**Background**

We supply lifting and moving gear to machine builders and rigging crews. They set presses and machining centres of up to 35 t in finished halls, where a forklift is too small and a winch needs anchor points. We want a remote-controlled electric load mover: one powered skate and two unpowered followers. The machine is jacked up, stands on all three, and one person drives it into place.

**Goals**

- Carry 35 t: 170 kN on the powered skate and 88 kN on each follower.
- Drive at 5 m/min or more under full load, on floors sloping up to 2%.
- Turn on the spot beneath the standing load, to any heading.
- Drive for 1.5 hours under full load on one charge.
- Stop and hold if the radio signal or the power is lost.
- Show the charge, and switch off, at the skate itself.

**Constraints**

- Load faces at most 220 mm above the floor, all three level. Whatever holds the load in place may rise beside it.
- The powered skate takes a cross beam 180 mm wide, which must not slide fore or aft. The followers take flat machine bases.
- Each unit within 900 x 900 mm in plan, to pass doors, and liftable by sling.
- The whole set at most 400 kg.
- Indoor use on dry, painted concrete with steps up to 4 mm; the floor must not be marked.
- 48 V battery supply, about 3.5 kW drawn at rated power. We provide the 2.4 GHz handset and a 15 A charger.
- 300 sets a year, at a works cost of about EUR 7,000 a set without handset and charger.

## Design

**What 35 t asks of the wheels**

The set carries 170 + 2 x 88 = 346 kN. I take rolling resistance as 3%, so running straight needs 10.4 kN, and a 2% slope adds 6.9 kN.

Turning on the spot is harder, because the wheels scrub sideways. With four driven wheels of 130 mm, each carries 42.5 kN. They stand 67 mm fore and aft of the middle and 272.5 mm to each side. The twist across each 115 mm tread raises the mean scrub arm from 67 to 74.5 mm. At a tread friction of 0.7, scrub takes 0.7 x 42.5 kN x 74.5/272.5 x 2 wheels x 0.065 m = 1,060 N m a side. Rolling adds about 165, so I need about 1,220 N m a side.

This keeps the wheels small and close. Wheels of 150 mm on a 154 mm wheelbase would need about 1,560 N m. At 130 mm on 134 mm, the treads clear each other by 4 mm.

**Steering without a steering motor**

A steered axle would need a powered slewing ring with a drive of its own. Instead the left and right wheels run at their own speeds, and the chassis turns under a free turntable. This saves the steering drive, which serves the cost aim. The followers have fixed axles, so they guide the tail of the load; if they swivelled too, nothing would.

**Fitting two drives into 900 mm**

One gearmotor for each wheel would be simplest, but four reducers of 120 mm need 480 mm, and there are 436 mm between the end walls. Two gearmotors end to end, each 260 mm long, would make the skate about 1,000 mm wide over its lifting lugs. So the two lie side by side across a 268 mm bay, one ahead of the axles and one behind them. Each drives both wheels of its side through gears.

Each motor gives 1,500 W and 4.8 N m. A 180:1 planetary reducer and a 21:34 gear pair make 291:1. At 83% efficiency this gives 1,150 N m a side, or 35 kN of pull in all. The reducer delivers about 730 N m of its 800. On a very grippy floor, with a friction of 1, turning needs about 1,680 N m, above the 1,550 N m peak.

At 4,500 rpm the skate runs at 6.3 m/min. Full load then takes about 1.3 kW from the motors on the level and 2.2 kW on the 2% slope, within their 3 kW.

**Gears close to the floor**

The wheel gears have 34 teeth of module 3, and their 108 mm tips pass 11 mm above the floor. A 17-tooth idler links the two wheels of a side so that both turn the same way. At rated torque the tooth force is 1,150 / 0.051 = 22.5 kN, so pinion and wheel gears are 50 mm wide and the idler 47, in case-hardened 16MnCr5. The pinion has a needle bearing in each wall and a floating splined shaft, so the reducer sees torque only. A folded pan closes each gear case, 7 mm above the floor.

**Wheels that can be renewed**

Steel wheels would mark the paint, so the treads are 8 mm of hard polyurethane, moulded and keyed onto steel cores. The core presses onto the gear's hub and off again for a new tread.

Each hub runs on two taper roller bearings of 78 kN static rating, on a fixed 35 mm axle. Wheel load, side thrust and peak gear forces together bend the axle to about 410 MPa; tempered 42CrMo4 yields at about 650. An M12 bolt clamps the bearing stack to the 15 mm inner wall. The axle's head slides in the outer wall, which therefore takes no side thrust.

**A chassis of plate**

At 300 sets a year, castings would have to carry patterns and heavy machining. Laser-cut S355 plates with tabs, welded in a jig, suit the cost better. Bearing seats are bored in the loose plates, and dummy axles hold them in line for welding.

The end walls carry the outer wheel reactions to the inner walls: 28.3 kN x 198 mm / 27,700 mm³ = 202 MPa at the inner walls' tab slots, with the deck's help left out. Scrubbing in a turn adds up to a quarter, and S355 yields at 355. The walls are deepened from 100 to 120 mm there. At the front wall's cable hole the same sum gives about 305 MPa, so there the wall needs the help of the deck, which is welded along its top; counting 50 mm of it gives about 125 MPa.

**A turntable sunk between the motors**

A cylindrical roller thrust bearing, 150 x 190 x 31 mm, is rated at 1,000 kN static against our 170. Set on the deck with its 15 mm floor beneath, it would put the load face at 230 mm. Sunk into a seat in the deck, it gives 195 mm. If the load stands outside the bearing, the disc tips onto an acetal slide ring of 290 mm.

A 30 mm centre pin takes the pull, at the peak 47.7 kN x 24.5 mm / 2,600 mm³ = 450 MPa at its collar, where a 10 mm radius thickens it. Its 42CrMo4, tempered to 32 HRC, yields at about 850. Two steel blocks hold the 180 mm beam. Each is 32 mm thick and stands in a pocket on four M12 screws, which must keep outside the bearing's seal. Blocks of 25 mm on the same screws would stand 199 mm apart and let the beam shift 19 mm; these leave 185 mm, as a rolled beam may measure up to 184. Steel shims of 0.5, 1, 2 and 4 mm, bent to hang on a block, are to come with each set and fill the play to within 0.5 mm; they aren't in the model yet.

**Battery and electrics on a floating tray**

I estimate tray, battery and electrics at 40 kg, centred some 330 mm ahead of the front axle. Fixed rigidly, they could tip the empty chassis onto its nose. So the tray hangs on two pivots and stands on two small castors. It can swing up 4.5 degrees, and takes none of the load.

The 48 V, 60 Ah pack holds 2.9 kWh. Full load at full speed draws about 1.6 kW with motors and driver at 85%, which gives 1.8 hours. The two motors at rated power draw 3.5 kW.

Spring-applied brakes of 4 N m sit on the motors' rear shafts and close without current. Through 291:1 they hold about 36 kN, against 6.9 kN on the slope. Losing the signal opens the contactor and drops both brakes; so does the panel button.

Six motor and brake cables run through grommets in the front wall and the tray's back, with slack at the pivot; those of the rear motor also pass the ribs. No cable crosses the turntable.

**Followers: many small rollers**

Each follower has two axles with three rollers of 140 mm, so a roller carries 14.7 kN. Its two sealed 6307 bearings carry 7.3 kN each of their 19 kN static rating when running straight. When the follower scrubs sideways in a turn, its rollers tilt, and one bearing of each sees 7.3 + 10.3 x 70/75 = 16.9 kN. The smaller 6207s, 79 mm apart, would see 16.4 kN against a rating of 15.3. Inner ribs support the axles between the rollers. The roller cores are aluminium: twelve in steel would add 55 kg and take the set past 400 kg.

**Putting it together, and apart**

1. Frames are welded and coated; axle nuts and centre pin go in.
2. Each gearmotor is built on the bench and raised into the open bay.
3. Pinion and gear wall follow. The near wheel, the idler and the far wheel come up from below into mesh, and the axles slide in from the sides.
4. The cases are packed with grease and closed by their pans.
5. Turntable and finished tray come last.

To renew a tread, the pan comes off, the axle draws out sideways with the lifting loop swung up, and the wheel drops out. The battery lifts out under the hinged hood.

**Check against the brief**

- 35 t: the sections worked above hold, and in turns the followers' bearings stay within their rating at a friction of 0.7, but go above it at 1 and must be larger; the whole set is to be proof loaded.
- Speed: met, 6.3 m/min against 5.
- Slope: met, 17.3 kN needed of 35 kN.
- Turning on the spot: needs about 1,220 N m at a friction of 0.7, above the rated 1,150 but within the 1,550 N m peak, so how long the motors bear it must be worked out and tested; at a friction of 1 it is missed, and the drives need a higher ratio.
- Driving time: 1.8 hours on the level by calculation; the 1.5 asked take 83% of the pack, which it must still hold when aged; to be tested.
- Stop and hold: provided for; to be tested.
- Charge display and switch: met, on the front panel.
- Load faces: height met, 195 mm of at most 220 on all three when unloaded; the blocks rise to 243 mm. The turntable's pad is pressed harder than the followers', so their squash must be worked out and evened by pad thickness, and level under load is to be tested.
- Beam: held between blocks 185 mm apart, but open until the shims are drawn; without shims a 180 mm beam can shift 5 mm.
- Plan size: met, 815 x 740 mm and 608 x 404 mm, within 900 x 900.
- Sling points: met, four loops of 14 mm bar on the powered skate and tube handles on the followers.
- Mass: about 385 kg, of which the drawn parts make 381 and cables, shims and grease the rest; to be weighed.
- Steps of 4 mm: lifting one axle of the skate takes 85 kN x 22.4/61 = 31 kN and rolling the rest 8, above the 35 kN rated but within the 47.7 kN peak; the load thrown onto one axle must be worked out. The pans are 7 mm clear when empty; to be tested loaded, as the treads squash.
- Floor marking: to be tested; if the treads mark, their grade must change.
- Supply: met, 48 V and 3.5 kW. A 2.4 GHz receiver and a 15 A socket are drawn; the buyer must be asked whether handset and charger match them.
- Cost: not costed; to be set against the EUR 7,000 before release. Welded plate, two drives instead of four and no steering motor serve it.

There are four weak spots, all still open. On a floor with a friction of 1, a turn puts 7.3 + 14.7 x 70/75 = 21 kN on one bearing of each follower roller, above its rating of 19, which dents the races; they need larger bearings, such as 6308s of 24 kN on 40 mm axles, with the mass worked out again, and whether the rollers still run freely must be checked after full-load turns on such a floor. The wheel treads carry 387 N per mm of width, far above catalogue wheels, so they are wear parts and a load should not be parked on them. A stop on lost power parks it there all the same, so a wheel must be rolled, scrubbed and left standing under 42.5 kN; if its tread gives way, the treads must be wider, and the axles, end walls and mass worked out again. Under full load the chassis bends and crowds the gear load to one end of the teeth; I estimate 800 hours of straight running at that load, still to be tested; if they fail sooner, the teeth must be crowned or the walls stiffened. And the pans ride low, so floors must be swept, which the buyer has yet to agree to.

I will not release the set until these points are settled and the follower rollers and the wheel treads have stood their tests.

design.py (build123d, millimetres) builds the pieces and their assembly, and ends with product, the parts list, where each made piece names the folder of its shop programs. Its other words: bodies: what moves as one, the first standing still; joins: how the copies of a body hold; joints: a tree, each at 0 in the pose drawn; stops: copies that meet at the end of a range; couples: gears, screws, belts and cables; followers: pushed along until they touch; rolls: how it runs on the floor; cables: drawn only; order: each copy with the way it comes from, and how far; show: about six seconds of the product at work; along: threaded on before the wire is fixed; beside: lies by the product; carries: the load of its use; yearly: how many are made in a year; spec: the ratings, loads, sizes and flows of such a product; drives: what moves each axis; tools: tool points with their payload. Part 1 of 4:

FILE: design.py
"""Remote-controlled electric load mover, 35 t: one powered skate and two followers.

The turntable's axis stands on the origin, the hood points to -y.
"""
import math

from build123d import *


# ---------------------------------------------------------------- sizes

LOAD_FACE = 195  # top of all three studded pads
LEAD_IN = 0.5  # chamfer on seats and shaft ends
EDGE_BREAK = 0.4  # milled or ground on the cut edges that a hand meets; the solids leave it out
TAB_PLAY = 0.6
BUSH_GRIP = 0.04  # bushes, drawn cups and axle nuts are this much over their seats
CLEAR = {3: 3.4, 4: 4.5, 5: 5.5, 6: 6.6, 8: 9, 10: 11, 12: 13.5}  # clearance holes
PITCH = {3: 0.5, 4: 0.7, 5: 0.8, 6: 1, 8: 1.25, 10: 1.5, 12: 1.75, 24: 3}
TAP_DRILL = {3: 2.5, 4: 3.3, 5: 4.2, 6: 5, 8: 6.8, 10: 8.5, 12: 10.2}
SUNK_HEAD = 2.24  # ISO 10642, in diameters
RIVET_HOLE = 3.2

# Chassis
WIDTH = 690
LENGTH = 460
PLATE = 12
HEAVY_PLATE = 15
WELD = 6  # leg of the fillet welds, which other parts keep clear of; the beads are left out
WALL_LOW = 40
WALL_TOP = 140
WALL_DEEP = 20  # lower edge of inner walls and ribs, and of the outer walls' bellies
SIDE_BELLY = (100, 210)  # half its flat, and where it runs out
END_BELLY = (200, 290)
DECK_W = 414
DECK_R = 10
BAY_X = 134  # half the motor bay
INNER_TAB = (60, 100)  # heights of the tabs in the end walls
RIB_Y = 34
RIB_TAB = (98, 122)
RIB_DUCT = (-96, 72)  # x and z of the cables' way from motors to tray
FRONT_DUCT = (-107, 105)
FRONT_TWIST = -40  # of the cable bundle there, which keeps both motors' cables behind the front motor
TRAY_DUCT = (-124, 100)
DUCT_D = 36
ACCESS_D = 12  # holes in the side walls, plugged flush, let a straight driver reach the drive's screws
PLUG_GRIP = 0.8  # the rubber is squeezed by this much
COVER_T = 3
COVER_W = 130
COVER_X = 273
COVER_SCREW_X = (223, 323)
COVER_THREAD = 10
SIDE_X = WIDTH / 2 - PLATE
END_Y = LENGTH / 2 - PLATE
DECK_TOP = WALL_TOP + PLATE
INNER_X = BAY_X + HEAVY_PLATE

# Lifting loops
LOOP_BAR = 14
LOOP_R = 37
LOOP_STRAIGHT = 100
LOOP_Y = 97.5
LOOP_Z = 121
LOOP_OUT = 11
LUG_PITCH = 85
LUG_R = 14
LUG_HOLE = 15
LOOP_SEAM = 0.6  # the two ends of the rod are butt-welded here; the weld is left out

WHEEL_D = 130
WHEEL_W = 115
WHEEL_X = 215  # inner face
WHEEL_Y = 67
TREAD_T = 8
TREAD_DRAFT = 5  # of its ends
WHEEL_EDGE_R = 2
ROLLER_EDGE_R = 4
TREAD_KEYS = (5, 3, 1.5)  # ribs in the core's grooves: number, width, depth
HUB_D = 84
HUB_GRIP = 0.1  # in the core, which it holds against the side thrust of steering
HUB_NOSE_GRIP = 0.03  # over the outer bearing, whose thin seat a tight core would close
HUB_BORE = 44  # centres the spacer for the axle, in the rollers too
NECK_D = 88
WHEEL_KEY = (12, 8, 63, 5)  # DIN 6885: width, height, length, depth in the shaft
WHEEL_KEY_Z = 43  # its middle, from the wheel's inner face
WHEEL_KEYWAY = 3.3
WHEEL_BEARING = (72, 24.25, 23, 19)  # 32207: outside, width over all, of the inner and of the outer ring
WHEEL_RACE = (56.5, 14)  # the outer ring's smallest bore, and its angle
WHEEL_SEAL = (45, 8)  # on the shaft, width
BEARING_SUNK = 9.5  # behind its seal
BEARING_RELIEF = (62, 3)  # behind the outer ring, so that the shoulder touches nothing else
SEAT_GRIP = 0.025  # N7 on the outer rings, which stand on shoulders
SPACER_D = 42.4  # 1 1/4 inch pipe
SPACER_BORE = 36
RING_BORE = 35.4
CORE_D = WHEEL_D - 2 * TREAD_T
AXLE_Z = WHEEL_D / 2

# Axles
AXLE_D = 35
AXLE_PLAY = 0.04  # f6: the inner rings stand still and slide on
AXLE_NOSE = 2  # picks up spacers and rings
AXLE_THREAD = 22
AXLE_PROUD = 0.5  # at each end of a follower's axle, so that the screws clamp on the axle and not on the frame
HEAD_SEAT = WHEEL_SEAL[0] + 0.25  # in the side wall; the play takes up the pull of the welds
FOLLOWER_SEAT = AXLE_D + 0.3  # likewise
AXLE_WASHER_T = 3  # flush in the side wall
AXLE_BOLT = 230  # M12
NUT_FLANGE = (40, 3)
NUT_BOSS = (28, 15)
NUT_SPIGOT = 3
CAP_D = 56
CAP_T = 3
CAP_BOSS_D = 40
CAP_H = 5.5

MODULE = 3
PRESSURE_ANGLE = 25
BACKLASH = 0.15  # off each gear's tooth
ROOT_FILLET = 0.9  # on the hob's tip, which leaves a full round root
WHEEL_TEETH = 34
IDLER_TEETH = 17
PINION_TEETH = 21
PINION_CENTRES = 84  # to the nearer axle
PINION_SHIFT = 0.52  # of its profile, in modules, to suit the centres
GEAR_FACE = 50
GEAR_PLAY = 1  # to each wall
IDLER_FACE = 47
IDLER_BUSH = (25, 28, 40)  # bore, outside, length
IDLER_COLLAR = (42, 4)
SLEEVE_FILLET = 1  # at the collar
SLEEVE_LEAD_IN = 0.3  # on the sleeve and on the pin's seat, so that a wide ring bears on the gear wall
IDLER_PIN_D = 20
IDLER_HEAD = (28, 6)
IDLER_THREAD = 28  # M12
SLIDING_PLAY = 0.04  # off pins, journals and spigots
PINION_BEARING = (45, 52, 12)  # HK4512 and BK4512: bore, outside, width
PINION_HUB = 11.5
MOTOR_Z = 78
GEAR_X = INNER_X + GEAR_PLAY
PINION_Y = WHEEL_Y + math.sqrt(PINION_CENTRES**2 - (MOTOR_Z - AXLE_Z) ** 2)
IDLER_Z = AXLE_Z + math.sqrt((MODULE * (WHEEL_TEETH + IDLER_TEETH) / 2) ** 2 - WHEEL_Y**2)

CASE_GAP = 0.5  # under the turning necks, and at the joints, which take a bead of sealant
NECK_PLAY = 1  # over the necks, which rise as the chassis bends
CASE_OPENING = (122, 42)  # in the gear wall: half its length, and its height under the pinion
CASE_HORN = 50  # top of the pan's wall between neck and pinion
CASE_TONGUE = (38, 15, 12)  # of the gear wall, between the necks: width, lower edge, corner
WHEEL_ROLL = 20  # a wheel rolls up into mesh by this angle
IDLER_WAY = (8, 30)  # the idler's last move into mesh: length, angle
IDLER_ASIDE = 36  # it comes up so far behind that, past its pillar
IDLER_PILLAR_Z = 30
GEAR_PILLAR_D = 24
PILLAR_SPIGOT_D = 16
PILLAR_SCREW = 100  # M10
SPIGOT_L = 4.5  # of pillars and idler pin
SPIGOT_SEAT = 5.5
CASE_NIPPLE = (-115, 122)  # above the pinion's mesh, reached with the wheel cover off
PAN_T = 3
PAN_LOW = 7
PAN_BELLY = (85, 115)  # half its flat, and where its ramps run out
PAN_SCREW_Y = (132, 200)
PAN_THREAD = 12  # M6
CASE_W = GEAR_FACE + 2 * GEAR_PLAY
CASE_X = INNER_X + CASE_W
CASE_OUT = CASE_X + PLATE

REDUCER_RATIO = 180
REDUCER_D = 120
REDUCER_L = 110
REDUCER_PILOT = (70, 2.5)
REDUCER_PCD = 100  # four M10
REDUCER_THREAD = 26
DOWEL = (10, 5)
DOWEL_PCD = 92
SPLINES = 6  # ISO 14, 6 x 28 x 34, centred on the bore
SHAFT_D = 28
SPLINE_D = 34
SPLINE_W = 7
SPLINE_PLAY = (0.03, 0.05)  # off the shaft's bore diameter and width
SPLINE_SLOT = 17.3  # from the axis to the floor of the hub's slots
QUILL_L = 120
END_FLOAT = 0.5  # at each end of pinion and quill
OUTPUT_NOSE_D = 42
MOTOR_D = 114
MOTOR_L = 125
MOTOR_FLANGE = 10
MOTOR_PILOT = (70, 3)
MOTOR_PCD = 100
MOTOR_SHAFT = (19, 30)
MOTOR_KEY = (6, 6, 20, 3.5)  # DIN 6885: width, height, length, depth in the shaft
MOTOR_PAD = 62  # from the axis to the face of the sockets
SOCKET_BACK = 70
POWER_SOCKET = (-8, 14, 24)  # height above the axis, outlet's distance from the pad, diameter
HALL_SOCKET = (18, 9, 14)
PLUG_REACH = 24
BRAKE_D = 84
BRAKE_L = 25
BRAKE_PCD = 72
BRAKE_SHAFT = (14, 20)
BRAKE_KEY = (5, 5, 16, 3)
BRAKE_DISC = 4
BRAKE_PLATE = 3
BRAKE_GAP = 0.2
BRAKE_LEAD = 17
BRAKE_SCREW = 35  # M4, sunk flush
OUTPUT_NOSE = GEAR_X - PINION_HUB - END_FLOAT - BAY_X
QUILL_SUNK = BAY_X + QUILL_L - (GEAR_X + GEAR_FACE + PINION_HUB)  # in the reducer's hollow output

# Turntable
TABLE_ANGLE = -3
DISC_D = 320
DISC_T = 25
DISC_CHAMFER = 1
PAD_D = 316
PAD_BASE = 7
STUD_H = 5
STUD_TAPER = 20
STUD_RINGS = ((41, 12), (62, 20), (83, 26), (104, 32), (125, 40), (146, 48))  # radius, studs
RING_STUD = (17, 15)
CENTRE_HOLE = 50
CENTRE_RIM = 58
BLOCK_L = 170
BLOCK_T = 32  # leaves 185 between the blocks, as a rolled 180 mm beam may measure 184
BLOCK_TOP = 243
BLOCK_Y = 108.5
BLOCK_R = 10
BLOCK_WINDOW = (184, 35)
WINDOW_RIM = 4
BLOCK_POCKET = (182, 32.5, 5, 5.5)  # length, width, depth, corner
BLOCK_SCREW_X = (-48, -16, 16, 48)
BLOCK_SCREW_Y = 112  # their heads keep outside the seal
BLOCK_THREAD = 26  # M12
CLAMP_AT = (118, 50)
BLOCK_COUNTERBORE = (20, 12.5)
THRUST = (150, 190, 31)  # bearing 81130
THRUST_ROLLER = 12
THRUST_ROLLERS = 30
THRUST_WASHERS = (152, 188)  # bore of the housing washer, outside of the shaft washer
THRUST_RECESS = 5  # in the disc
THRUST_SPIGOT = 149.95
SEAT_D = 220
SEAT_FLANGE = 296
FLANGE_PLAY = 0.4  # in the deck
SEAT_GAP = 1  # under the disc
SEAL_RING = (198, 4)  # O-ring
SEAL_GROOVE = (5, 2.4)
SLIDE_RING = (290, 266, 4)
SLIDE_GAP = 0.6  # the disc lands on the ring only when the load stands outside the bearing
SLIDE_PLAY = 0.4
SEAT_PORT_X = 52  # grease nipple, and the vent opposite
SEAT_LAND = (148, 62, 1)  # what stands of the floor between bearing and pin
VENT_PLUG = 10  # M6
SEAT_POCKET = 191
SEAT_FLOOR = 15
SEAT_CHAMFER = 15
PIN_D = 30
PIN_PLAY = 0.2  # in the bush, so that the disc can tilt onto the slide ring
PIN_COLLAR = (60, 10)
PIN_FILLET = 10  # from the journal to the collar
PIN_THREAD = 18
PIN_RELIEF = (19.5, 6)  # diameter, width
PIN_STUD = 37  # M24
PIN_CHAMFER = 2
PIN_BUSH = (34, 15)
CENTRE_RECESS = 7
WASHER_D = 42
WASHER_T = 5
DISC_LIFT = 1.2  # under the retaining washer
DISC_TOP = LOAD_FACE - PAD_BASE - STUD_H
DISC_LOW = DISC_TOP - DISC_T
THRUST_LOW = DISC_LOW + THRUST_RECESS - THRUST[2]
SEAT_LOW = THRUST_LOW - SEAT_FLOOR
SEAT_TOP = DISC_LOW - SEAT_GAP
SLIDE_LOW = DISC_LOW - SLIDE_GAP - SLIDE_RING[2]
PIN_TOP = DISC_TOP - CENTRE_RECESS + DISC_LIFT
BLOCK_LOW = DISC_TOP - BLOCK_POCKET[2]

# Tray
TRAY_T = 4
TRAY_X = 335  # inside the side plates
TRAY_BACK = -276
TRAY_FRONT = -568
TRAY_LOW = 20
TRAY_TOP = 138
LEDGE = 21
RISER_Y = -478
RISER_ANGLE = 55
SHELF_LOW = 60
SIDE_REAR = (-368, 103)  # end and height of the plate round the fan
SIDE_WAIST = (-392, -500, 80)
SIDE_NOSE = (-518, 100)
PIVOT_Y = -253
PIVOT_Z = 65
PIVOT_X = 250
PIVOT_D = 12
PIVOT_PLAY = 0.2
PIVOT_SHOULDER = 20
TRAY_LUG_R = 15
TRAY_LUG_TAB = 22
EAR_H = 40
EAR_FOOT = 72  # where it is welded to the tray
EAR_PLAY = 1  # beside its lug
EAR_GAP = 1.5  # between the ear's heels and the chassis
FLOOR_TOP = TRAY_LOW + TRAY_T
SHELF_TOP = SHELF_LOW + TRAY_T
SHELF_Y = RISER_Y - (SHELF_LOW - TRAY_LOW) / math.tan(math.radians(RISER_ANGLE))
EAR_HEEL = -LENGTH / 2 - EAR_GAP - PIVOT_Y
TRAY_SWING = math.degrees(math.atan2(EAR_H / 2, EAR_HEEL) - math.acos((EAR_HEEL + EAR_GAP) / math.hypot(EAR_H / 2, EAR_HEEL)))

# Castors
CASTOR_X = 306
CASTOR_Y = -537
CASTOR_D = 35
CASTOR_W = 18
CASTOR_GROOVE = (1.5, 2)  # width, depth
CASTOR_TRAIL = 12
CASTOR_HEAD = 28
CASTOR_STEM = 16  # M8

# Front panel
SHEET_T = 2
PANEL_H = 28
FASCIA = (280, 54, 114)  # width, lower and upper edge of the recessed middle
PANEL_FLANGE = 50
RECESS_X = 146
RECESS_Y = -558
PANEL_SCREW_Y = (-555, -528)
PANEL_SCREW_Z = 84
PANEL_ROW = 84  # height of lamps, display and button
LAMP_X = 98
LAMP = (24, 12)
LAMP_HOLE = 10.5
DISPLAY_X = -28
DISPLAY = (72, 32, 3)
DISPLAY_HOLE = (68, 28)
BUTTON_X = 48
BUTTON_HOLE = 22.4
SHELF_NOTCH_Y = RECESS_Y + SHEET_T + LEAD_IN

TORQUE_HINGE_L = 50  # length along the pin
TORQUE_HINGE_W = 50  # width, open flat
TORQUE_HINGE_T = 6  # leaf thickness
TORQUE_HINGE_K = 13  # barrel diameter
TORQUE_HINGE_PIN = 6  # pin diameter
TORQUE_HINGE_HAND = 1  # 1 left: the fixed leaf at the left, seen from the front with the longer barrel at the bottom; -1 right
TORQUE_HINGE_SPLIT = 31.0  # length of the fixed leaf's barrel
TORQUE_HINGE_PX = 30  # screw pitch across the pin
TORQUE_HINGE_PY = 30  # screw pitch along the pin
TORQUE_HINGE_HOLE = 5.3  # screw hole
TORQUE_HINGE_SINK = 10.6  # countersink diameter

# Hood
HOOD_W = 678
HOOD_TOP = 158
HOOD_CREASE = -529
HOOD_FRONT = -572
HOOD_SLOPE = 50
HOOD_LIP = 85
NOTCH_X = 148
NOTCH_TOP_X = 135
NOTCH_DEPTH = 15  # up the slope
HOOD_HEEL = 137  # lower edge of the rear lip
HINGE_X = (-200, 0, 200)
HINGE_Z = 128
CLINCH_HOLE = 6.4
LATCH_X = 226
LATCH_W = 27
LATCH_T = 1.2
LATCH_WIRE = 2.5
LATCH_TAIL = 35
LATCH_SLOT = (-16, 3.5)  # across the lever: place, width
LATCH_REACH = 18.5  # from the lever's pivot to the hook
LATCH_PIVOT = 9.5
LATCH_BAIL = (-6, 7.5)  # the bail's pivot on the lever
LATCH_HOLES = (8, 9)
CATCH_Z = 89
CATCH_HOLES = (8, 15)
HOOD_STOP_AT = (320, -517)
HOOD_STOP_GAP = 0.4  # less than the catches' lips
HOOD_KNEE = HOOD_TOP - (HOOD_CREASE - HOOD_FRONT) * math.tan(math.radians(HOOD_SLOPE))
HINGE_Y = TRAY_BACK + TORQUE_HINGE_K / 2
LATCH_Z = CATCH_Z - LATCH_REACH
HOOD_SWING = 90 - math.degrees(math.atan2(DECK_TOP - HINGE_Z, -LENGTH / 2 - HINGE_Y) - math.acos((HOOD_TOP - HINGE_Z) / math.hypot(DECK_TOP - HINGE_Z, -LENGTH / 2 - HINGE_Y)))

# Electrics at the open end
FAN_AT = (-322, 63)
FAN_S = 70
FAN_T = 20
FAN_PITCH = 61.5
FAN_BORE = 67
FAN_HUB = 34
GUARD_WIRE = 1.5
CHARGE_AT = (-379, 54)
CHARGE_HOLE = 16.5
AERIAL_AT = (-336, 110)
CONVERTER_Y = -438
CONVERTER = (76, 48, 22)
CONVERTER_Z = 52
CONVERTER_SCREWS = (60, 68)  # pitch, height

BATTERY = (440, 180, 114)
BATTERY_AT = (110, -388)
BATTERY_MAT = 3
BRACKET_T = 3  # straps and board plate
STRAP_X = (-75, 295)
STRAP_W = 30
STRAP_PLAY = 1
LINER = (160, 5, 3.5)  # length; thickness free and squeezed
STRAP_SCREW_Y = (-289, -514)
STRAP_EDGE = 8
BUFFER = (20, 16)  # the latched hood squeezes it by 1
BUFFER_Y = -460
DRIVER_AT = (-248, -386)
DRIVER = (100, 148, 68)
DRIVER_FOOT = (174, 4)
DRIVER_HOLES = (84, 160)
PILLAR = 70
BOARD_PLATE = (102, 174)
RECEIVER_AT = (-270, -338)
RECEIVER = (80, 50, 24)
RECEIVER_HOLES = 60
BOARD_AT = (-248, -418)
BOARD = (100, 80, 1.6)
BOARD_HOLES = (92, 72)
BOARD_HOLE = 3.2
BOARD_POST = 8
PLUG_SERIES = {"XH": (2.5, 5.8, 7, 10), "PH": (2, 4.5, 6, 8)}  # JST: pitch, the header's depth and height, height with the plug in
PLUGS = {  # series, pins
    "Two-pin plug": ("XH", 2), "Three-pin plug": ("XH", 3), "Four-pin plug": ("XH", 4), "Six-pin plug": ("XH", 6),
    "Small two-pin plug": ("PH", 2), "Small three-pin plug": ("PH", 3), "Small four-pin plug": ("PH", 4), "Small five-pin plug": ("PH", 5), "Small six-pin plug": ("PH", 6),
}
BOARD_PLUGS = {  # place on the board, turn, plug; only leads that may change places without harm have like plugs
    "J1": (-44, -10, 90, "Four-pin plug"),  # converter: 24 V, minus, 48 V
    "J2": (18, 35, 0, "Six-pin plug"),  # receiver
    "J3": (44, -16, 90, "Small six-pin plug"),  # driver
    "J4": (44, 22, 90, "Two-pin plug"),  # left brake
    "J5": (44, 8, 90, "Two-pin plug"),  # right brake
    "J6": (-28, -35, 0, "Small three-pin plug"),  # contactor
    "J7": (-12, -35, 0, "Small two-pin plug"),  # left lamp
    "J8": (4, -35, 0, "Small two-pin plug"),  # right lamp
    "J9": (20, -35, 0, "Small four-pin plug"),  # display
    "J10": (-44, 20, 90, "Small two-pin plug"),  # fan
    "J11": (34, -35, 0, "Small five-pin plug"),  # driver's DC link
    "J12": (-8, 35, 0, "Three-pin plug"),  # charging socket
}
SWITCHGEAR_Y = -538
SWITCHGEAR_Z = 80  # height of the main terminals
POST = (14, 8, 10)  # terminals for the busbars: width, from the body to the M6 thread, its depth
BUSBAR = (14, 2)
CONTACTOR_X = -262
CONTACTOR = (42, 44)
CONTACTOR_HOLES = 54
FUSE = (44, 24, 28)
FUSE_HOLES = (36, 17)  # pitch, behind its middle
DRIVER_END = DRIVER_AT[1] - DRIVER[1] / 2
POST_TOP = SWITCHGEAR_Z + POST[0] / 2
CONTACTOR_POST = CONTACTOR[0] / 2 + POST[1]
FUSE_POST = FUSE[0] / 2 + POST[1]
BUSBAR_PITCH = DRIVER_END - POST[1] - SWITCHGEAR_Y - CONTACTOR_POST
FUSE_X = CONTACTOR_X + CONTACTOR_POST + BUSBAR_PITCH + FUSE_POST
BOARD_PLATE_Z = FLOOR_TOP + DRIVER_FOOT[1] + PILLAR
BOARD_PLATE_TOP = BOARD_PLATE_Z + BRACKET_T
BOARD_Z = BOARD_PLATE_TOP + BOARD_POST
STRAP_FRONT = BATTERY_AT[1] - BATTERY[1] / 2 - STRAP_PLAY

# Followers
FOLLOWERS_AT = ((-284, 560), (217, 595))
TOP_W = 390
TOP_L = 380
TOP_R = 8
TOP_CLAMPS = 240  # square of four holes
SQUARE_PAD = (380, 370)
STUD_GRID = (13, 12)
STUD_PITCH = (28.5, 30)
SQUARE_STUD = 21
PAD_RECESS = (46, 4)  # diameter, floor
PAD_SPACER = (16, 8.4, 1.6)  # the screw clamps through two of these, and only nips the pad's floor
PAD_WASHER_Z = DISC_TOP + 2 * PAD_SPACER[2]
CHEEK_X = 174  # inner face
CHEEK_LOW = 35
CHEEK_FOOT = 135
CHEEK_KNEE = (171, 78)
CHEEK_SHOULDER = 178
NOSE_AT = (283, 124)
NOSE_R = 21
NOSE_HOLE = 16
HANDLE_TUBE = (30, 3)
BULKHEAD_Y = 171  # inner face
BULKHEAD_T = 10
BULKHEAD_TAB = (110, 155)
CELL_PITCH = 120
SPINE_LOW = 45
LAP_Z = 108  # where ribs and spine are halved
ROLLER_Y = 97
ROLLER_D = 140
ROLLER_BEARING = (80, 21, 49.5, 67)  # 6307
ROLLER_SUNK = 3  # the bearings, behind the thrust rings
ROLLER_RELIEF = (71, 2)
THRUST_RING_D = 79  # lies in the mouth of the seat
THRUST_RING_BOSS = (44, 1)  # on the inner ring
SIDE_GAP = 3
SIDE_FLOAT = 0.8  # each side of a roller, between welded walls
ROLLER_CORE_D = ROLLER_D - 2 * TREAD_T
ROLLER_Z = ROLLER_D / 2
ROLLER_W = CELL_PITCH - PLATE - 2 * SIDE_GAP
FRAME_TOP = DISC_TOP - PLATE
LONG_AXLE = 2 * (CHEEK_X + PLATE + AXLE_PROUD)

UP = (Align.CENTER, Align.CENTER, Align.MIN)
DOWN = (Align.CENTER, Align.CENTER, Align.MAX)
BOTH = (-1, 1)

# ---------------------------------------------------------------- shared features


def rim(shape, d, z):
    """The circular edges of diameter d at height z."""
    return [e for e in shape.edges().filter_by(GeomType.CIRCLE) if abs(2 * e.radius - d) < 1e-3 and abs(e.arc_center.Z - z) < 1e-3 and abs(e.normal().Z) > 0.99]


def drill_point(d):
    return d / 2 / math.tan(math.radians(59))


def drilled(d, depth):
    """A blind hole down from z = 0, with the drill's point."""
    with BuildPart() as hole:
        with BuildSketch(Plane.XZ):
            Polygon((0, 0), (0, -depth - drill_point(d)), (d / 2, -depth), (d / 2, 0), align=None)
        revolve(axis=Axis.Z)
    return hole.part


def tapped(d, depth):
    """A blind thread down from z = 0, drilled three pitches deeper."""
    with BuildPart() as hole:
        add(drilled(TAP_DRILL[d], depth + 3 * PITCH[d]))
        Cylinder(d / 2, depth, align=DOWN)
    return hole.part


def folded(outside, t):
    """Section of a sheet along the points of its outer face; the metal lies to the left, and bends have an inner radius of t."""
    points = [Vector(p) for p in outside]
    ways = [(b - a).normalized() for a, b in zip(points, points[1:])]
    lefts = [Vector(-w.Y, w.X) for w in ways]
    mitres = [lefts[0], *((a + b) / (1 + a.dot(b)) for a, b in zip(lefts, lefts[1:])), lefts[-1]]
    inside = [p + m * t for p, m in zip(points, mitres)]
    with BuildSketch() as section:
        Polygon(*[(p.X, p.Y) for p in points + inside[::-1]], align=None)
        for k in range(1, len(points) - 1):
            tight, wide = (inside[k], points[k]) if ways[k - 1].cross(ways[k]).Z > 0 else (points[k], inside[k])
            fillet(section.vertices().sort_by_distance(tight)[0], t)
            fillet(section.vertices().sort_by_distance(wide)[0], 2 * t)
    return section.sketch


def tip_d(teeth, shift=0):
    return MODULE * (teeth + 2 + 2 * shift)


def gear_outline(teeth, shift=0):
    """Involute teeth, the first one on +x."""
    alpha = math.radians(PRESSURE_ANGLE)
    pitch_r = MODULE * teeth / 2
    base_r, root_r, tip_r = pitch_r * math.cos(alpha), pitch_r - (1.25 - shift) * MODULE, tip_d(teeth, shift) / 2
    straight = pitch_r - root_r - ROOT_FILLET * (1 - math.sin(alpha))
    foot_r = math.hypot(pitch_r - straight, straight / math.tan(alpha))
    thickness = MODULE * (math.pi / 2 + 2 * shift * math.tan(alpha)) - BACKLASH

    def flank(r, tooth, side):
        roll = math.acos(min(base_r / r, 1))
        half = thickness / (2 * pitch_r) + math.tan(alpha) - alpha - math.tan(roll) + roll
        angle = 2 * math.pi * tooth / teeth + side * half
        return r * math.cos(angle), r * math.sin(angle)

    radii = [foot_r + (tip_r - foot_r) * (k / 5) ** 1.5 for k in range(6)]
    with BuildSketch() as outline:
        with BuildLine():
            for tooth in range(teeth):
                for side in BOTH:
                    Spline(*[flank(r, tooth, side) for r in radii])
                RadiusArc(flank(tip_r, tooth, -1), flank(tip_r, tooth, 1), -tip_r)
                ThreePointArc(flank(foot_r, tooth, 1), polar(root_r, 360 * (tooth + 0.5) / teeth), flank(foot_r, tooth + 1, -1))
        make_face()
    return outline.sketch


def spline_slots():
    """Section of a splined bore."""
    with BuildSketch() as section:
        Circle(SHAFT_D / 2)
        with PolarLocations(SPLINE_SLOT / 2, SPLINES):
            Rectangle(SPLINE_SLOT, SPLINE_W)
    return section.sketch


def parallel_key(size, shaft):
    """As it lies in a shaft along z, on its +x side."""
    width, height, length, depth = size
    with BuildPart() as key:
        with BuildSketch(Plane.YZ.offset(shaft / 2 - depth)):
            SlotOverall(length, width, rotation=90)
        extrude(amount=height)
    return key.part


def stud(length, width):
    with BuildPart() as one:
        with BuildSketch():
            Rectangle(length, width)
        extrude(amount=STUD_H, taper=STUD_TAPER)
    return one.part


def ring(outside, bore, height):
    with BuildPart() as plain:
        Cylinder(outside / 2, height, align=UP)
        Hole(bore / 2)
    return plain.part


def span(low, high):
    """Middle and length."""
    return (low + high) / 2, high - low


def polar(r, angle, about=(0, 0)):
    return about[0] + r * math.cos(math.radians(angle)), about[1] + r * math.sin(math.radians(angle))


# ---------------------------------------------------------------- chassis
# Upright plates are drawn with y as the height above the floor; those along the drive have z pointing outboard.
# The seats are bored in the loose plates; two dummy axles and a bar through the pinion's seat hold these in line for welding.

AXLES_AT = [(-WHEEL_Y, AXLE_Z), (WHEEL_Y, AXLE_Z)]
IDLER_AT = (0, IDLER_Z)
PINION_AT = (-PINION_Y, MOTOR_Z)
FLANGE_ANGLES, PILLAR_ANGLES, DOWEL_ANGLES = (-30, 30), (150, 210), (90, 270)
FLANGE_SCREWS, PINION_PILLARS = ([polar(REDUCER_PCD / 2, angle, PINION_AT) for angle in angles] for angles in (FLANGE_ANGLES, PILLAR_ANGLES))
IDLER_PILLAR = (0, IDLER_PILLAR_Z)  # props the outer end of the idler's pin
GEAR_PILLARS = PINION_PILLARS + [IDLER_PILLAR]
DOWELS = [polar(DOWEL_PCD / 2, angle, PINION_AT) for angle in DOWEL_ANGLES]
ACCESS_HOLES = FLANGE_SCREWS + PINION_PILLARS + [IDLER_AT]
PAN_SCREWS = [s * y for s in BOTH for y in PAN_SCREW_Y]


def make_deck():
    with BuildPart() as deck:
        with BuildSketch():
            RectangleRounded(DECK_W, LENGTH, DECK_R)
            Circle((SEAT_FLANGE + FLANGE_PLAY) / 2, mode=Mode.SUBTRACT)
        extrude(amount=PLATE)
    return deck.part


def bellied(length, belly):
    """Outline of an outer wall, deeper where it bends most."""
    half = [(belly[0], WALL_DEEP), (belly[1], WALL_LOW), (length / 2, WALL_LOW), (length / 2, WALL_TOP)]
    return half + [(-x, y) for x, y in half[::-1]]


def make_side_wall():
    with BuildPart() as wall:
        with BuildSketch():
            Polygon(*bellied(LENGTH, SIDE_BELLY), align=None)
            with Locations(*ACCESS_HOLES):
                Circle(ACCESS_D / 2, mode=Mode.SUBTRACT)
        extrude(amount=PLATE)
        with Locations(*[(*at, PLATE) for at in AXLES_AT]):
            CounterSinkHole(HEAD_SEAT / 2, HEAD_SEAT / 2 + LEAD_IN, counter_sink_angle=90)
    return wall.part


INNER_SEATS = [*[(*at, AXLE_D) for at in AXLES_AT], (*IDLER_AT, IDLER_PIN_D), (*PINION_AT, PINION_BEARING[1])]
PILOT_RECESS = HEAVY_PLATE - PINION_BEARING[2]


def inner_outline():
    """Its belly follows the gear pan."""
    tab_middle, tab = span(*INNER_TAB)
    slot_middle, slot = span(*RIB_TAB)
    flat, ramp = (y - PAN_T for y in PAN_BELLY)
    half = [(flat, PAN_LOW + PAN_T + CASE_GAP), (ramp, WALL_DEEP), (END_Y, WALL_DEEP), (END_Y, WALL_TOP)]
    with BuildSketch() as outline:
        Polygon(*half, *[(-x, y) for x, y in half[::-1]], align=None)
        with Locations((0, tab_middle)):
            Rectangle(LENGTH, tab)
        with Locations(*[(s * RIB_Y, slot_middle) for s in BOTH]):
            Rectangle(PLATE + TAB_PLAY, slot + TAB_PLAY, mode=Mode.SUBTRACT)
    return outline.sketch


def pan_threads(t):
    """Places in the lower edge of a wall."""
    return [Location((x, WALL_DEEP, t / 2), (90, 0, 0)) for x in PAN_SCREWS]


def make_inner_wall():
    """Carries both axles, the idler, the pinion and the reducer, and takes all the wheels' side thrust"""
    with BuildPart() as wall:
        extrude(inner_outline(), amount=HEAVY_PLATE)
        for x, y, d in INNER_SEATS:
            with Locations((x, y, HEAVY_PLATE)):
                CounterSinkHole(d / 2, d / 2 + LEAD_IN, counter_sink_angle=90)
        with Locations(PINION_AT):
            Cylinder(REDUCER_PILOT[0] / 2, PILOT_RECESS, align=UP, mode=Mode.SUBTRACT)
        with Locations(*DOWELS):
            Hole(DOWEL[0] / 2)
        with Locations(*[(*at, HEAVY_PLATE) for at in FLANGE_SCREWS]):
            CounterSinkHole(CLEAR[10] / 2, SUNK_HEAD * 10 / 2, counter_sink_angle=90)
        with Locations(*[(*at, HEAVY_PLATE) for at in GEAR_PILLARS]):
            CounterBoreHole(CLEAR[10] / 2, PILLAR_SPIGOT_D / 2, SPIGOT_SEAT)
        chamfer([edge for d in (AXLE_D, IDLER_PIN_D, REDUCER_PILOT[0], DOWEL[0]) for edge in rim(wall, d, 0)] + rim(wall, PILLAR_SPIGOT_D, HEAVY_PLATE), LEAD_IN)
        with Locations(*pan_threads(HEAVY_PLATE)):
            add(tapped(6, PAN_THREAD), mode=Mode.SUBTRACT)
    return wall.part


NECK_R = NECK_D / 2 + CASE_GAP
ARCH_R = NECK_D / 2 + NECK_PLAY


def case_opening(grow):
    """What the pan's wall fills of the gear wall."""
    half, sill = (size + grow for size in CASE_OPENING)
    jamb = -WHEEL_Y - ARCH_R - grow
    width, low, corner = CASE_TONGUE
    with BuildSketch() as opening:
        Polygon((-half, 0), (half, 0), (half, AXLE_Z + grow), (-WHEEL_Y, AXLE_Z + grow), (jamb, CASE_HORN), (jamb, sill), (-half, sill), align=None)
        with Locations((0, low + grow)):
            RectangleRounded(width - 2 * grow, WALL_TOP, corner - grow, align=(Align.CENTER, Align.MIN), mode=Mode.SUBTRACT)
    return opening.sketch


def gear_wall_outline():
    """The wheels' necks come up into it from below; its upper corners clear the welds."""
    middle, height = span(WALL_DEEP, WALL_TOP - CASE_GAP)
    width, low, _ = CASE_TONGUE
    with BuildSketch() as outline:
        with Locations((0, middle)):
            Rectangle(2 * (END_Y - CASE_GAP), height)
        chamfer(outline.vertices().group_by(Axis.Y)[-1], WELD)
        with Locations((0, low)):
            Rectangle(width, AXLE_Z, align=(Align.CENTER, Align.MIN))
        add(case_opening(0), mode=Mode.SUBTRACT)
        with Locations(*AXLES_AT):
            Circle(ARCH_R, mode=Mode.SUBTRACT)
        with Locations(AXLES_AT[0]):
            Rectangle(2 * ARCH_R, AXLE_Z, align=(Align.CENTER, Align.MAX), mode=Mode.SUBTRACT)
    return outline.sketch


def make_gear_wall():
    """Shuts the gear case toward the wheels, and carries the outer ends of pinion and idler pin"""
    with BuildPart() as wall:
        extrude(gear_wall_outline(), amount=PLATE)
        with Locations(PINION_AT):
            Hole(PINION_BEARING[1] / 2)
        with Locations(Location((*IDLER_AT, 0), (180, 0, 0))):
            CounterBoreHole(CLEAR[12] / 2, IDLER_PIN_D / 2, SPIGOT_SEAT)
        with Locations(*[Location((*at, 0), (180, 0, 0)) for at in GEAR_PILLARS]):
            CounterBoreHole(CLEAR[10] / 2, PILLAR_SPIGOT_D / 2, SPIGOT_SEAT)
        chamfer([edge for d in (PINION_BEARING[1], PILLAR_SPIGOT_D) for edge in rim(wall, d, 0)], LEAD_IN)
        chamfer(rim(wall, IDLER_PIN_D, 0), SLEEVE_LEAD_IN)
        with Locations(CASE_NIPPLE):
            Hole(6 / 2)  # M6
        with Locations(*pan_threads(PLATE)):
            add(tapped(6, PAN_THREAD), mode=Mode.SUBTRACT)
    return wall.part


def make_gear_pillar():
    """Stands between the two walls, with a spigot in each"""
    d = PILLAR_SPIGOT_D - SLIDING_PLAY
    with BuildPart() as pillar:
        Cylinder(GEAR_PILLAR_D / 2, CASE_W, align=UP)
        with Locations((0, 0, -SPIGOT_L)):
            Cylinder(d / 2, CASE_W + 2 * SPIGOT_L, align=UP)
        chamfer(rim(pillar, d, -SPIGOT_L) + rim(pillar, d, CASE_W + SPIGOT_L), LEAD_IN)
        Hole(CLEAR[10] / 2)
    return pillar.part


PAN_HALF = [(PAN_BELLY[0], PAN_LOW), (PAN_BELLY[1], WALL_DEEP - PAN_T), (LENGTH / 2, WALL_DEEP - PAN_T)]
PAN_SECTION = [(-y, z) for y, z in PAN_HALF[::-1]] + PAN_HALF
PAN_HOLES = [(x, y) for x in (BAY_X + HEAVY_PLATE / 2, CASE_X + PLATE / 2) for y in PAN_SCREWS]


def make_gear_pan():
    """Shuts the gear case below; its ramps ride over what lies on the floor. Drawn where it stands"""
    with BuildPart() as pan:
        with BuildSketch(Plane.YZ.offset(BAY_X)):
            add(folded(PAN_SECTION, PAN_T))
        extrude(amount=CASE_OUT + GEAR_PLAY - BAY_X)
        with Locations(*PAN_HOLES):
            Hole(CLEAR[6] / 2)
    return pan.part


def make_pan_wall():
    """Stands on the pan and closes round the wheels' necks from below"""
    with BuildPart() as wall:
        with BuildSketch():
            Polygon(*[(y, z + PAN_T / 2) for y, z in PAN_SECTION], (LENGTH / 2, WALL_TOP), (-LENGTH / 2, WALL_TOP), align=None)
            add(folded(PAN_SECTION, PAN_T), mode=Mode.SUBTRACT)
            add(case_opening(-CASE_GAP), mode=Mode.INTERSECT)
            with Locations(*AXLES_AT):
                Circle(NECK_R, mode=Mode.SUBTRACT)
        extrude(amount=PAN_T)
    return wall.part


COVER_HOLES = [s * x for s in BOTH for x in COVER_SCREW_X]


def make_rear_wall():
    slot_middle, slot = span(*INNER_TAB)
    with BuildPart() as wall:
        with BuildSketch():
            Polygon(*bellied(2 * SIDE_X, END_BELLY), align=None)
            with Locations(*[(s * (BAY_X + HEAVY_PLATE / 2), slot_middle) for s in BOTH]):
                Rectangle(HEAVY_PLATE + TAB_PLAY, slot + TAB_PLAY, mode=Mode.SUBTRACT)
        extrude(amount=PLATE)
        with Locations(*[Location((x, WALL_TOP, PLATE / 2), (-90, 0, 0)) for x in COVER_HOLES]):
            add(tapped(4, COVER_THREAD), mode=Mode.SUBTRACT)
    return wall.part


def make_front_wall():
    with BuildPart() as wall:
        add(make_rear_wall())
        with BuildSketch():
            with Locations(FRONT_DUCT):
                Circle(DUCT_D / 2)
            with Locations(*[(s * (PIVOT_X - HEAVY_PLATE / 2), PIVOT_Z) for s in BOTH]):
                Rectangle(HEAVY_PLATE + TAB_PLAY, TRAY_LUG_TAB + TAB_PLAY)
        extrude(amount=PLATE, mode=Mode.SUBTRACT)
    return wall.part


def make_cross_rib():
    """Carries the bearing seat from one inner wall to the other"""
    middle, height = span(WALL_DEEP, WALL_TOP)
    tab_middle, tab = span(*RIB_TAB)
    notch = 2 * math.sqrt((SEAT_D / 2) ** 2 - (RIB_Y - PLATE / 2) ** 2) + 1
    with BuildPart() as rib:
        with BuildSketch():
            with Locations((0, middle)):
                Rectangle(2 * BAY_X, height)
            with Locations((0, tab_middle)):
                Rectangle(2 * INNER_X - 2 * TAB_PLAY, tab)
            with Locations((0, WALL_TOP)):
                RectangleRounded(notch + PLATE, 2 * (WALL_TOP - SEAT_LOW), PLATE / 2, mode=Mode.SUBTRACT)
            with Locations(RIB_DUCT):
                Circle(DUCT_D / 2, mode=Mode.SUBTRACT)
        extrude(amount=PLATE)
    return rib.part


SEAT_H = SEAT_TOP - SEAT_LOW
SEAL_D = sum(SEAL_RING)
SEAT_PORTS = [(s * SEAT_PORT_X, 0) for s in BOTH]
SEAT_GROOVES = [  # outside, inside, depth
    (SEAL_D + SEAL_GROOVE[0], SEAL_D - SEAL_GROOVE[0], SEAL_GROOVE[1]),
    (SLIDE_RING[0] + SLIDE_PLAY, SLIDE_RING[1] - SLIDE_PLAY, SEAT_TOP - SLIDE_LOW),
]


def make_bearing_seat():
    """Holds thrust bearing, centre pin, seal and slide ring; its flange lies in the deck, on ribs and inner walls"""
    with BuildPart() as seat:
        Cylinder(SEAT_D / 2, WALL_TOP - SEAT_LOW, align=UP)
        chamfer(rim(seat, SEAT_D, 0), SEAT_CHAMFER)  # clears the gearmotors
        with Locations((0, 0, SEAT_H)):
            Cylinder(SEAT_FLANGE / 2, SEAT_TOP - WALL_TOP, align=DOWN)
        with Locations((0, 0, SEAT_H)):
            CounterBoreHole(PIN_D / 2, SEAT_POCKET / 2, SEAT_H - SEAT_FLOOR)
        chamfer(rim(seat, SEAT_FLANGE, SEAT_H) + rim(seat, SEAT_POCKET, SEAT_H) + rim(seat, PIN_D, SEAT_FLOOR), LEAD_IN)
        for outside, inside, depth in SEAT_GROOVES:
            with Locations((0, 0, SEAT_H - depth)):
                add(ring(outside, inside, depth), mode=Mode.SUBTRACT)
        with Locations((0, 0, SEAT_FLOOR)):
            add(ring(*SEAT_LAND))
        with Locations(*SEAT_PORTS):
            Hole(6 / 2)  # M6
    return seat.part


def make_slide_ring():
    return ring(*SLIDE_RING)


def make_loop_lug():
    """The bar's axis is the origin, the wall lies at -x."""
    with BuildPart() as lug:
        with BuildSketch():
            with BuildLine():
                Polyline((0, LUG_R), (-LOOP_OUT, LUG_R), (-LOOP_OUT, -LUG_R), (0, -LUG_R))
                ThreePointArc((0, -LUG_R), (LUG_R, 0), (0, LUG_R))
            make_face()
        extrude(amount=PLATE)
        Hole(LUG_HOLE / 2)
    return lug.part


def make_lifting_loop():
    """The upper bar lies on the x axis."""
    half = LOOP_STRAIGHT / 2
    with BuildPart() as loop:
        with BuildLine() as path:
            Line((LOOP_SEAM / 2, 0), (half, 0))
            ThreePointArc((half, 0), (half + LOOP_R, -LOOP_R), (half, -2 * LOOP_R))
            Line((half, -2 * LOOP_R), (-half, -2 * LOOP_R))
            ThreePointArc((-half, -2 * LOOP_R), (-half - LOOP_R, -LOOP_R), (-half, 0))
            Line((-half, 0), (-LOOP_SEAM / 2, 0))
        with BuildSketch(Plane.YZ.offset(LOOP_SEAM / 2)):
            Circle(LOOP_BAR / 2)
        sweep(path=path.wire())
    return loop.part

def make_tray_lug():
    """The pivot is the origin; the tab at +x passes the front wall and is welded inside, where no bead meets the tray's ear"""
    with BuildPart() as lug:
        with BuildSketch():
            Circle(TRAY_LUG_R)
            Rectangle(-LENGTH / 2 - PIVOT_Y, 2 * TRAY_LUG_R, align=(Align.MIN, Align.CENTER))
            Rectangle(WELD - END_Y - PIVOT_Y, TRAY_LUG_TAB, align=(Align.MIN, Align.CENTER))
        extrude(amount=HEAVY_PLATE)
        Hole(10 / 2)  # M10
    return lug.part


COVER_SCREW_Y = END_Y + PLATE / 2


def make_wheel_cover():
    with BuildPart() as cover:
        with BuildSketch():
            RectangleRounded(COVER_W, LENGTH, 2)
            with Locations(*[(x - COVER_X, s * COVER_SCREW_Y) for x in COVER_SCREW_X for s in BOTH]):
                Circle(CLEAR[4] / 2, mode=Mode.SUBTRACT)
        extrude(amount=COVER_T)
    return cover.part


# ---------------------------------------------------------------- wheels and gears
# Each is drawn along z, which points outboard.

WHEEL_SEAT = WHEEL_BEARING[0] - SEAT_GRIP
ROLLER_SEAT = ROLLER_BEARING[0] - SEAT_GRIP
HUB_L = WHEEL_X + WHEEL_W - GEAR_X
NECK_END = WHEEL_X - GEAR_X
HUB_SEAT_D = HUB_D + HUB_GRIP
HUB_NOSE_D = HUB_D + HUB_NOSE_GRIP
WHEEL_SHOULDER = BEARING_SUNK + WHEEL_BEARING[1]
ROLLER_SHOULDER = ROLLER_SUNK + ROLLER_BEARING[1]


def key_places(width):
    """Where the tread's ribs begin."""
    count, rib, _ = TREAD_KEYS
    return [(k + 0.5) * width / count - rib / 2 for k in range(count)]


def tread_keys(d, width):
    """The tread's ribs in the grooves of a core of diameter d."""
    with BuildPart() as ribs:
        with Locations(*[(0, 0, z) for z in key_places(width)]):
            add(ring(d, d - 2 * TREAD_KEYS[2], TREAD_KEYS[1]))
    return ribs.part


def bearing_seat_cut(d, depth, relief):
    """A seat down from z = 0, with the relief behind its shoulder."""
    with BuildPart() as seat:
        Cylinder(d / 2, depth, align=DOWN)
        Cylinder(relief[0] / 2, depth + relief[1], align=DOWN)
    return seat.part


def make_wheel_core():
    """A band that is pressed onto the gear's hub, and off again for a new tread; knurled between its grooves"""
    with BuildPart() as core:
        add(ring(CORE_D, HUB_D, WHEEL_W))
        chamfer(rim(core, HUB_D, 0) + rim(core, HUB_D, WHEEL_W), LEAD_IN)
        add(tread_keys(CORE_D, WHEEL_W), mode=Mode.SUBTRACT)
        Box(HUB_D / 2 + WHEEL_KEYWAY, WHEEL_KEY[0], WHEEL_W, align=(Align.MIN, Align.CENTER, Align.MIN), mode=Mode.SUBTRACT)
    return core.part


def tread(outside, width, edge_r):
    """Its mould parts along the axis, so that it runs on a true cylinder."""
    r = outside / 2
    draft = TREAD_T * math.tan(math.radians(TREAD_DRAFT))
    with BuildPart() as tyre:
        with BuildSketch(Plane.XZ) as section:
            Polygon((r - TREAD_T, 0), (r, draft), (r, width - draft), (r - TREAD_T, width), align=None)
            fillet(section.vertices().group_by(Axis.X)[-1], edge_r)
        revolve(axis=Axis.Z)
        add(tread_keys(outside - 2 * TREAD_T, width))
    return tyre.part


def make_wheel_tread():
    return tread(WHEEL_D, WHEEL_W, WHEEL_EDGE_R)


def make_wheel_gear():
    """In one with the wheel's hub, which holds both bearings and their seals"""
    with BuildPart() as gear:
        extrude(gear_outline(WHEEL_TEETH), amount=GEAR_FACE)
        Cylinder(NECK_D / 2, NECK_END, align=UP)
        Cylinder(HUB_SEAT_D / 2, HUB_L - WHEEL_SHOULDER, align=UP)
        Cylinder(HUB_NOSE_D / 2, HUB_L, align=UP)
        Hole(HUB_BORE / 2)
        with Locations(Pos(Z=HUB_L), Rot(X=180)):
            add(bearing_seat_cut(WHEEL_SEAT, WHEEL_SHOULDER, BEARING_RELIEF), mode=Mode.SUBTRACT)
        chamfer(rim(gear, WHEEL_SEAT, 0) + rim(gear, WHEEL_SEAT, HUB_L) + rim(gear, HUB_NOSE_D, HUB_L), LEAD_IN)
        with Locations((0, 0, NECK_END + WHEEL_KEY_Z)):
            add(parallel_key(WHEEL_KEY, HUB_D), mode=Mode.SUBTRACT)
    return gear.part


def make_idler():
    bore = IDLER_BUSH[1]
    with BuildPart() as gear:
        extrude(gear_outline(IDLER_TEETH), amount=IDLER_FACE)
        Hole(bore / 2)
        chamfer(rim(gear, bore, 0) + rim(gear, bore, IDLER_FACE), LEAD_IN)
    return gear.part


JOURNAL_D = PINION_BEARING[0] - SLIDING_PLAY
PINION_L = GEAR_FACE + 2 * PINION_HUB


def make_pinion():
    """Runs in a needle bearing in each wall, so that the reducer bears torque only"""
    with BuildPart() as gear:
        extrude(gear_outline(PINION_TEETH, PINION_SHIFT), amount=GEAR_FACE)
        with Locations((0, 0, -PINION_HUB)):
            Cylinder(JOURNAL_D / 2, PINION_L, align=UP)
        Hole(SHAFT_D / 2)
        chamfer([edge for d in (SHAFT_D, JOURNAL_D) for z in (-PINION_HUB, GEAR_FACE + PINION_HUB) for edge in rim(gear, d, z)], LEAD_IN)
        extrude(spline_slots(), amount=PINION_L, both=True, mode=Mode.SUBTRACT)
    return gear.part


SLEEVE_D = IDLER_BUSH[0] - SLIDING_PLAY
IDLER_SHANK = (IDLER_PIN_D - SLIDING_PLAY, HEAVY_PLATE + CASE_W + SPIGOT_L)


def make_idler_sleeve():
    """The idler's journal, clamped between the two walls"""
    with BuildPart() as sleeve:
        Cylinder(IDLER_COLLAR[0] / 2, IDLER_COLLAR[1], align=UP)
        Cylinder(SLEEVE_D / 2, CASE_W, align=UP)
        Hole(IDLER_PIN_D / 2)
        fillet(rim(sleeve, SLEEVE_D, IDLER_COLLAR[1]), SLEEVE_FILLET)
        chamfer(rim(sleeve, SLEEVE_D, CASE_W), SLEEVE_LEAD_IN)
        chamfer(rim(sleeve, IDLER_PIN_D, 0), LEAD_IN)
    return sleeve.part


def make_idler_pin():
    """Its head bears on the inner wall at z = 0"""
    d, length = IDLER_SHANK
    with BuildPart() as pin:
        Cylinder(IDLER_HEAD[0] / 2, IDLER_HEAD[1], align=DOWN)
        Cylinder(d / 2, length, align=UP)
        chamfer(rim(pin, d, length), LEAD_IN)
        with Locations((0, 0, length)):
            add(tapped(12, IDLER_THREAD), mode=Mode.SUBTRACT)
    return pin.part


AXLE_END = BAY_X + NUT_SPIGOT + AXLE_PROUD
AXLE_SHANK = WHEEL_X + WHEEL_W - BEARING_SUNK - AXLE_END
SHORT_AXLE = WIDTH / 2 - AXLE_WASHER_T - AXLE_END


def make_wheel_axle():
    """Its bolt clamps head, inner rings and spacers to the inner wall. The head slides in the side wall, which so takes no side thrust.

    With the loop swung up it draws out sideways
    """
    d = AXLE_D - AXLE_PLAY
    with BuildPart() as bar:
        Cylinder(d / 2, AXLE_SHANK, align=UP)
        chamfer(rim(bar, d, 0), AXLE_NOSE)
        with Locations((0, 0, SHORT_AXLE)):
            Cylinder(WHEEL_SEAL[0] / 2, SHORT_AXLE - AXLE_SHANK, align=DOWN)
        chamfer(rim(bar, WHEEL_SEAL[0], AXLE_SHANK), LEAD_IN)
        Hole(CLEAR[12] / 2)
    return bar.part


NUT_SPIGOT_D = AXLE_D + BUSH_GRIP
NUT_CONE = (NUT_FLANGE[0] - NUT_BOSS[0]) / 2


def make_axle_nut():
    """Pressed into the axle's seat from the motor bay; its cone clears the reducer"""
    with BuildPart() as nut:
        Cylinder(NUT_SPIGOT_D / 2, NUT_SPIGOT, align=UP)
        chamfer(rim(nut, NUT_SPIGOT_D, NUT_SPIGOT), LEAD_IN)
        Cylinder(NUT_FLANGE[0] / 2, NUT_FLANGE[1], align=DOWN)
        Cylinder(NUT_BOSS[0] / 2, NUT_BOSS[1], align=DOWN)
        with Locations((0, 0, -NUT_FLANGE[1])):
            Cone(NUT_BOSS[0] / 2, NUT_FLANGE[0] / 2, NUT_CONE, align=DOWN)
        Hole(12 / 2)  # M12
    return nut.part


def make_axle_washer():
    return ring(WHEEL_SEAL[0] - TAB_PLAY, CLEAR[12], AXLE_WASHER_T)


def make_axle_cap():
    with BuildPart() as cap:
        Cylinder(CAP_D / 2, CAP_T, align=UP)
        Cylinder(CAP_BOSS_D / 2, CAP_H, align=UP)
        chamfer(rim(cap, CAP_D, CAP_T) + rim(cap, CAP_BOSS_D, CAP_H), LEAD_IN)
        Hole(CLEAR[10] / 2)
    return cap.part


THRUST_RING = ROLLER_SUNK + SIDE_GAP - SIDE_FLOAT
GEAR_SPACER = GEAR_PLAY + BEARING_SUNK
WHEEL_SPACER = HUB_L - 2 * (BEARING_SUNK + WHEEL_BEARING[2])
ROLLER_SPACER = ROLLER_W - 2 * ROLLER_SHOULDER


def make_thrust_ring():
    """The bearing lies at z = 0; the seat's mouth centres the ring for the axle"""
    with BuildPart() as washer:
        Cylinder(THRUST_RING_BOSS[0] / 2, THRUST_RING, align=UP)
        with Locations((0, 0, THRUST_RING_BOSS[1])):
            Cylinder(THRUST_RING_D / 2, THRUST_RING - THRUST_RING_BOSS[1], align=UP)
        Hole(RING_BORE / 2)
    return washer.part


def make_gear_spacer():
    """The inner seal runs on it, and holds it for the axle"""
    with BuildPart() as spacer:
        add(ring(WHEEL_SEAL[0], RING_BORE, GEAR_SPACER))
        chamfer(rim(spacer, WHEEL_SEAL[0], GEAR_SPACER), LEAD_IN)
    return spacer.part


def make_wheel_spacer():
    """Ground to suit its hub, for 0.03 of end play in the bearings"""
    return ring(SPACER_D, SPACER_BORE, WHEEL_SPACER)


def make_roller_spacer():
    return ring(SPACER_D, SPACER_BORE, ROLLER_SPACER)


def make_retaining_washer():
    return ring(WASHER_D, CLEAR[10], WASHER_T)


# ---------------------------------------------------------------- turntable

BLOCK_SCREWS = [(x, s * BLOCK_SCREW_Y) for s in BOTH for x in BLOCK_SCREW_X]
CLAMP_HOLES = [(sx * CLAMP_AT[0], sy * CLAMP_AT[1]) for sy in BOTH for sx in BOTH]


def make_turntable_disc():
    with BuildPart() as disc:
        Cylinder(DISC_D / 2, DISC_T, align=UP)
        chamfer(rim(disc, DISC_D, DISC_T), DISC_CHAMFER)
        with Locations((0, 0, DISC_T)):
            CounterBoreHole(PIN_BUSH[0] / 2, CENTRE_HOLE / 2, CENTRE_RECESS)
        add(ring(SEAT_POCKET, THRUST_SPIGOT, THRUST_RECESS), mode=Mode.SUBTRACT)
        chamfer(rim(disc, THRUST_SPIGOT, 0) + rim(disc, PIN_BUSH[0], 0), LEAD_IN)
        with BuildSketch(Plane.XY.offset(DISC_T)):  # pockets for the blocks
            with Locations((0, -BLOCK_Y), (0, BLOCK_Y)):
                RectangleRounded(BLOCK_POCKET[0], BLOCK_POCKET[1], BLOCK_POCKET[3])
        extrude(amount=-BLOCK_POCKET[2], mode=Mode.SUBTRACT)
        with Locations(*[Location((x, y, 0), (180, 0, 0)) for x, y in BLOCK_SCREWS]):
            CounterBoreHole(CLEAR[12] / 2, BLOCK_COUNTERBORE[0] / 2, BLOCK_COUNTERBORE[1])
        with Locations(*CLAMP_HOLES):
            Hole(CLEAR[6] / 2)  # for the mill's screws, under the pad
    return disc.part


def make_turntable_pad():
    spots = [spot for r, count in STUD_RINGS for spot in PolarLocations(r, count, 180 / count).locations]
    free = [spot for spot in spots if abs(spot.position.X) > BLOCK_WINDOW[0] / 2 + 3 or abs(abs(spot.position.Y) - BLOCK_Y) > BLOCK_WINDOW[1] / 2 + 3]
    with BuildPart() as pad:
        Cylinder(PAD_D / 2, PAD_BASE, align=UP)
        Cylinder(CENTRE_RIM / 2, PAD_BASE + STUD_H, align=UP)
        with BuildSketch(Plane.XY.offset(PAD_BASE)):  # rims round the blocks
            with Locations((0, -BLOCK_Y), (0, BLOCK_Y)):
                RectangleRounded(*[size + 2 * WINDOW_RIM for size in BLOCK_WINDOW], WINDOW_RIM)
            Circle(PAD_D / 2 - 1, mode=Mode.INTERSECT)
        extrude(amount=STUD_H, taper=2)
        with Locations(*[Pos(Z=PAD_BASE) * spot for spot in free]):
            add(stud(*RING_STUD))
        with BuildSketch():
            Circle(CENTRE_HOLE / 2)
            with Locations((0, -BLOCK_Y), (0, BLOCK_Y)):
                RectangleRounded(*BLOCK_WINDOW, 2)
        extrude(amount=PAD_BASE + STUD_H, mode=Mode.SUBTRACT)
    return pad.part


def make_stop_block():
    """Stands on y = 0; the beam lies against z = 0."""
    with BuildPart() as block:
        with BuildSketch() as face:
            Rectangle(BLOCK_L, BLOCK_TOP - BLOCK_LOW, align=(Align.CENTER, Align.MIN))
            fillet(face.vertices().group_by(Axis.Y)[-1], BLOCK_R)
        extrude(amount=BLOCK_T)
        with Locations(*[Location((x, 0, BLOCK_SCREW_Y - BLOCK_Y + BLOCK_T / 2), (90, 0, 0)) for x in BLOCK_SCREW_X]):
            add(tapped(12, BLOCK_THREAD), mode=Mode.SUBTRACT)
    return block.part


PIN_FOOT = SEAT_FLOOR - PIN_RELIEF[1]
PIN_END = -SEAT_FLOOR - PIN_STUD
PIN_H = PIN_TOP - THRUST_LOW


def make_centre_pin():
    """Takes the whole pull; the nut draws its collar, at z = 0, onto the seat's floor"""
    d, foot = PIN_D - PIN_PLAY, PIN_D - SLIDING_PLAY
    with BuildPart() as pin:
        Cylinder(PIN_COLLAR[0] / 2, PIN_COLLAR[1], align=UP)
        Cylinder(d / 2, PIN_H, align=UP)
        Cylinder(foot / 2, PIN_FOOT, align=DOWN)
        Cylinder(PIN_RELIEF[0] / 2, SEAT_FLOOR, align=DOWN)
        with Locations((0, 0, PIN_END)):
            Cylinder(24 / 2, PIN_STUD, align=UP)  # M24
        fillet(rim(pin, d, PIN_COLLAR[1]), PIN_FILLET)
        chamfer(rim(pin, d, PIN_H) + rim(pin, foot, -PIN_FOOT), LEAD_IN)
        chamfer(rim(pin, 24, PIN_END), PIN_CHAMFER)
        with Locations((0, 0, PIN_H)):
            add(tapped(10, PIN_THREAD), mode=Mode.SUBTRACT)
    return pin.part


# ---------------------------------------------------------------- tray and hood
# Folded pieces are drawn where they stand in the product.

TRAY_SECTION = [(TRAY_FRONT, SHELF_LOW), (SHELF_Y, SHELF_LOW), (RISER_Y, TRAY_LOW), (TRAY_BACK, TRAY_LOW), (TRAY_BACK, TRAY_TOP), (TRAY_BACK - LEDGE, TRAY_TOP)]
HOOD_SECTION = [(TRAY_BACK, HOOD_HEEL), (TRAY_BACK, HOOD_TOP), (HOOD_CREASE, HOOD_TOP), (HOOD_FRONT, HOOD_KNEE), (HOOD_FRONT, HOOD_LIP)]
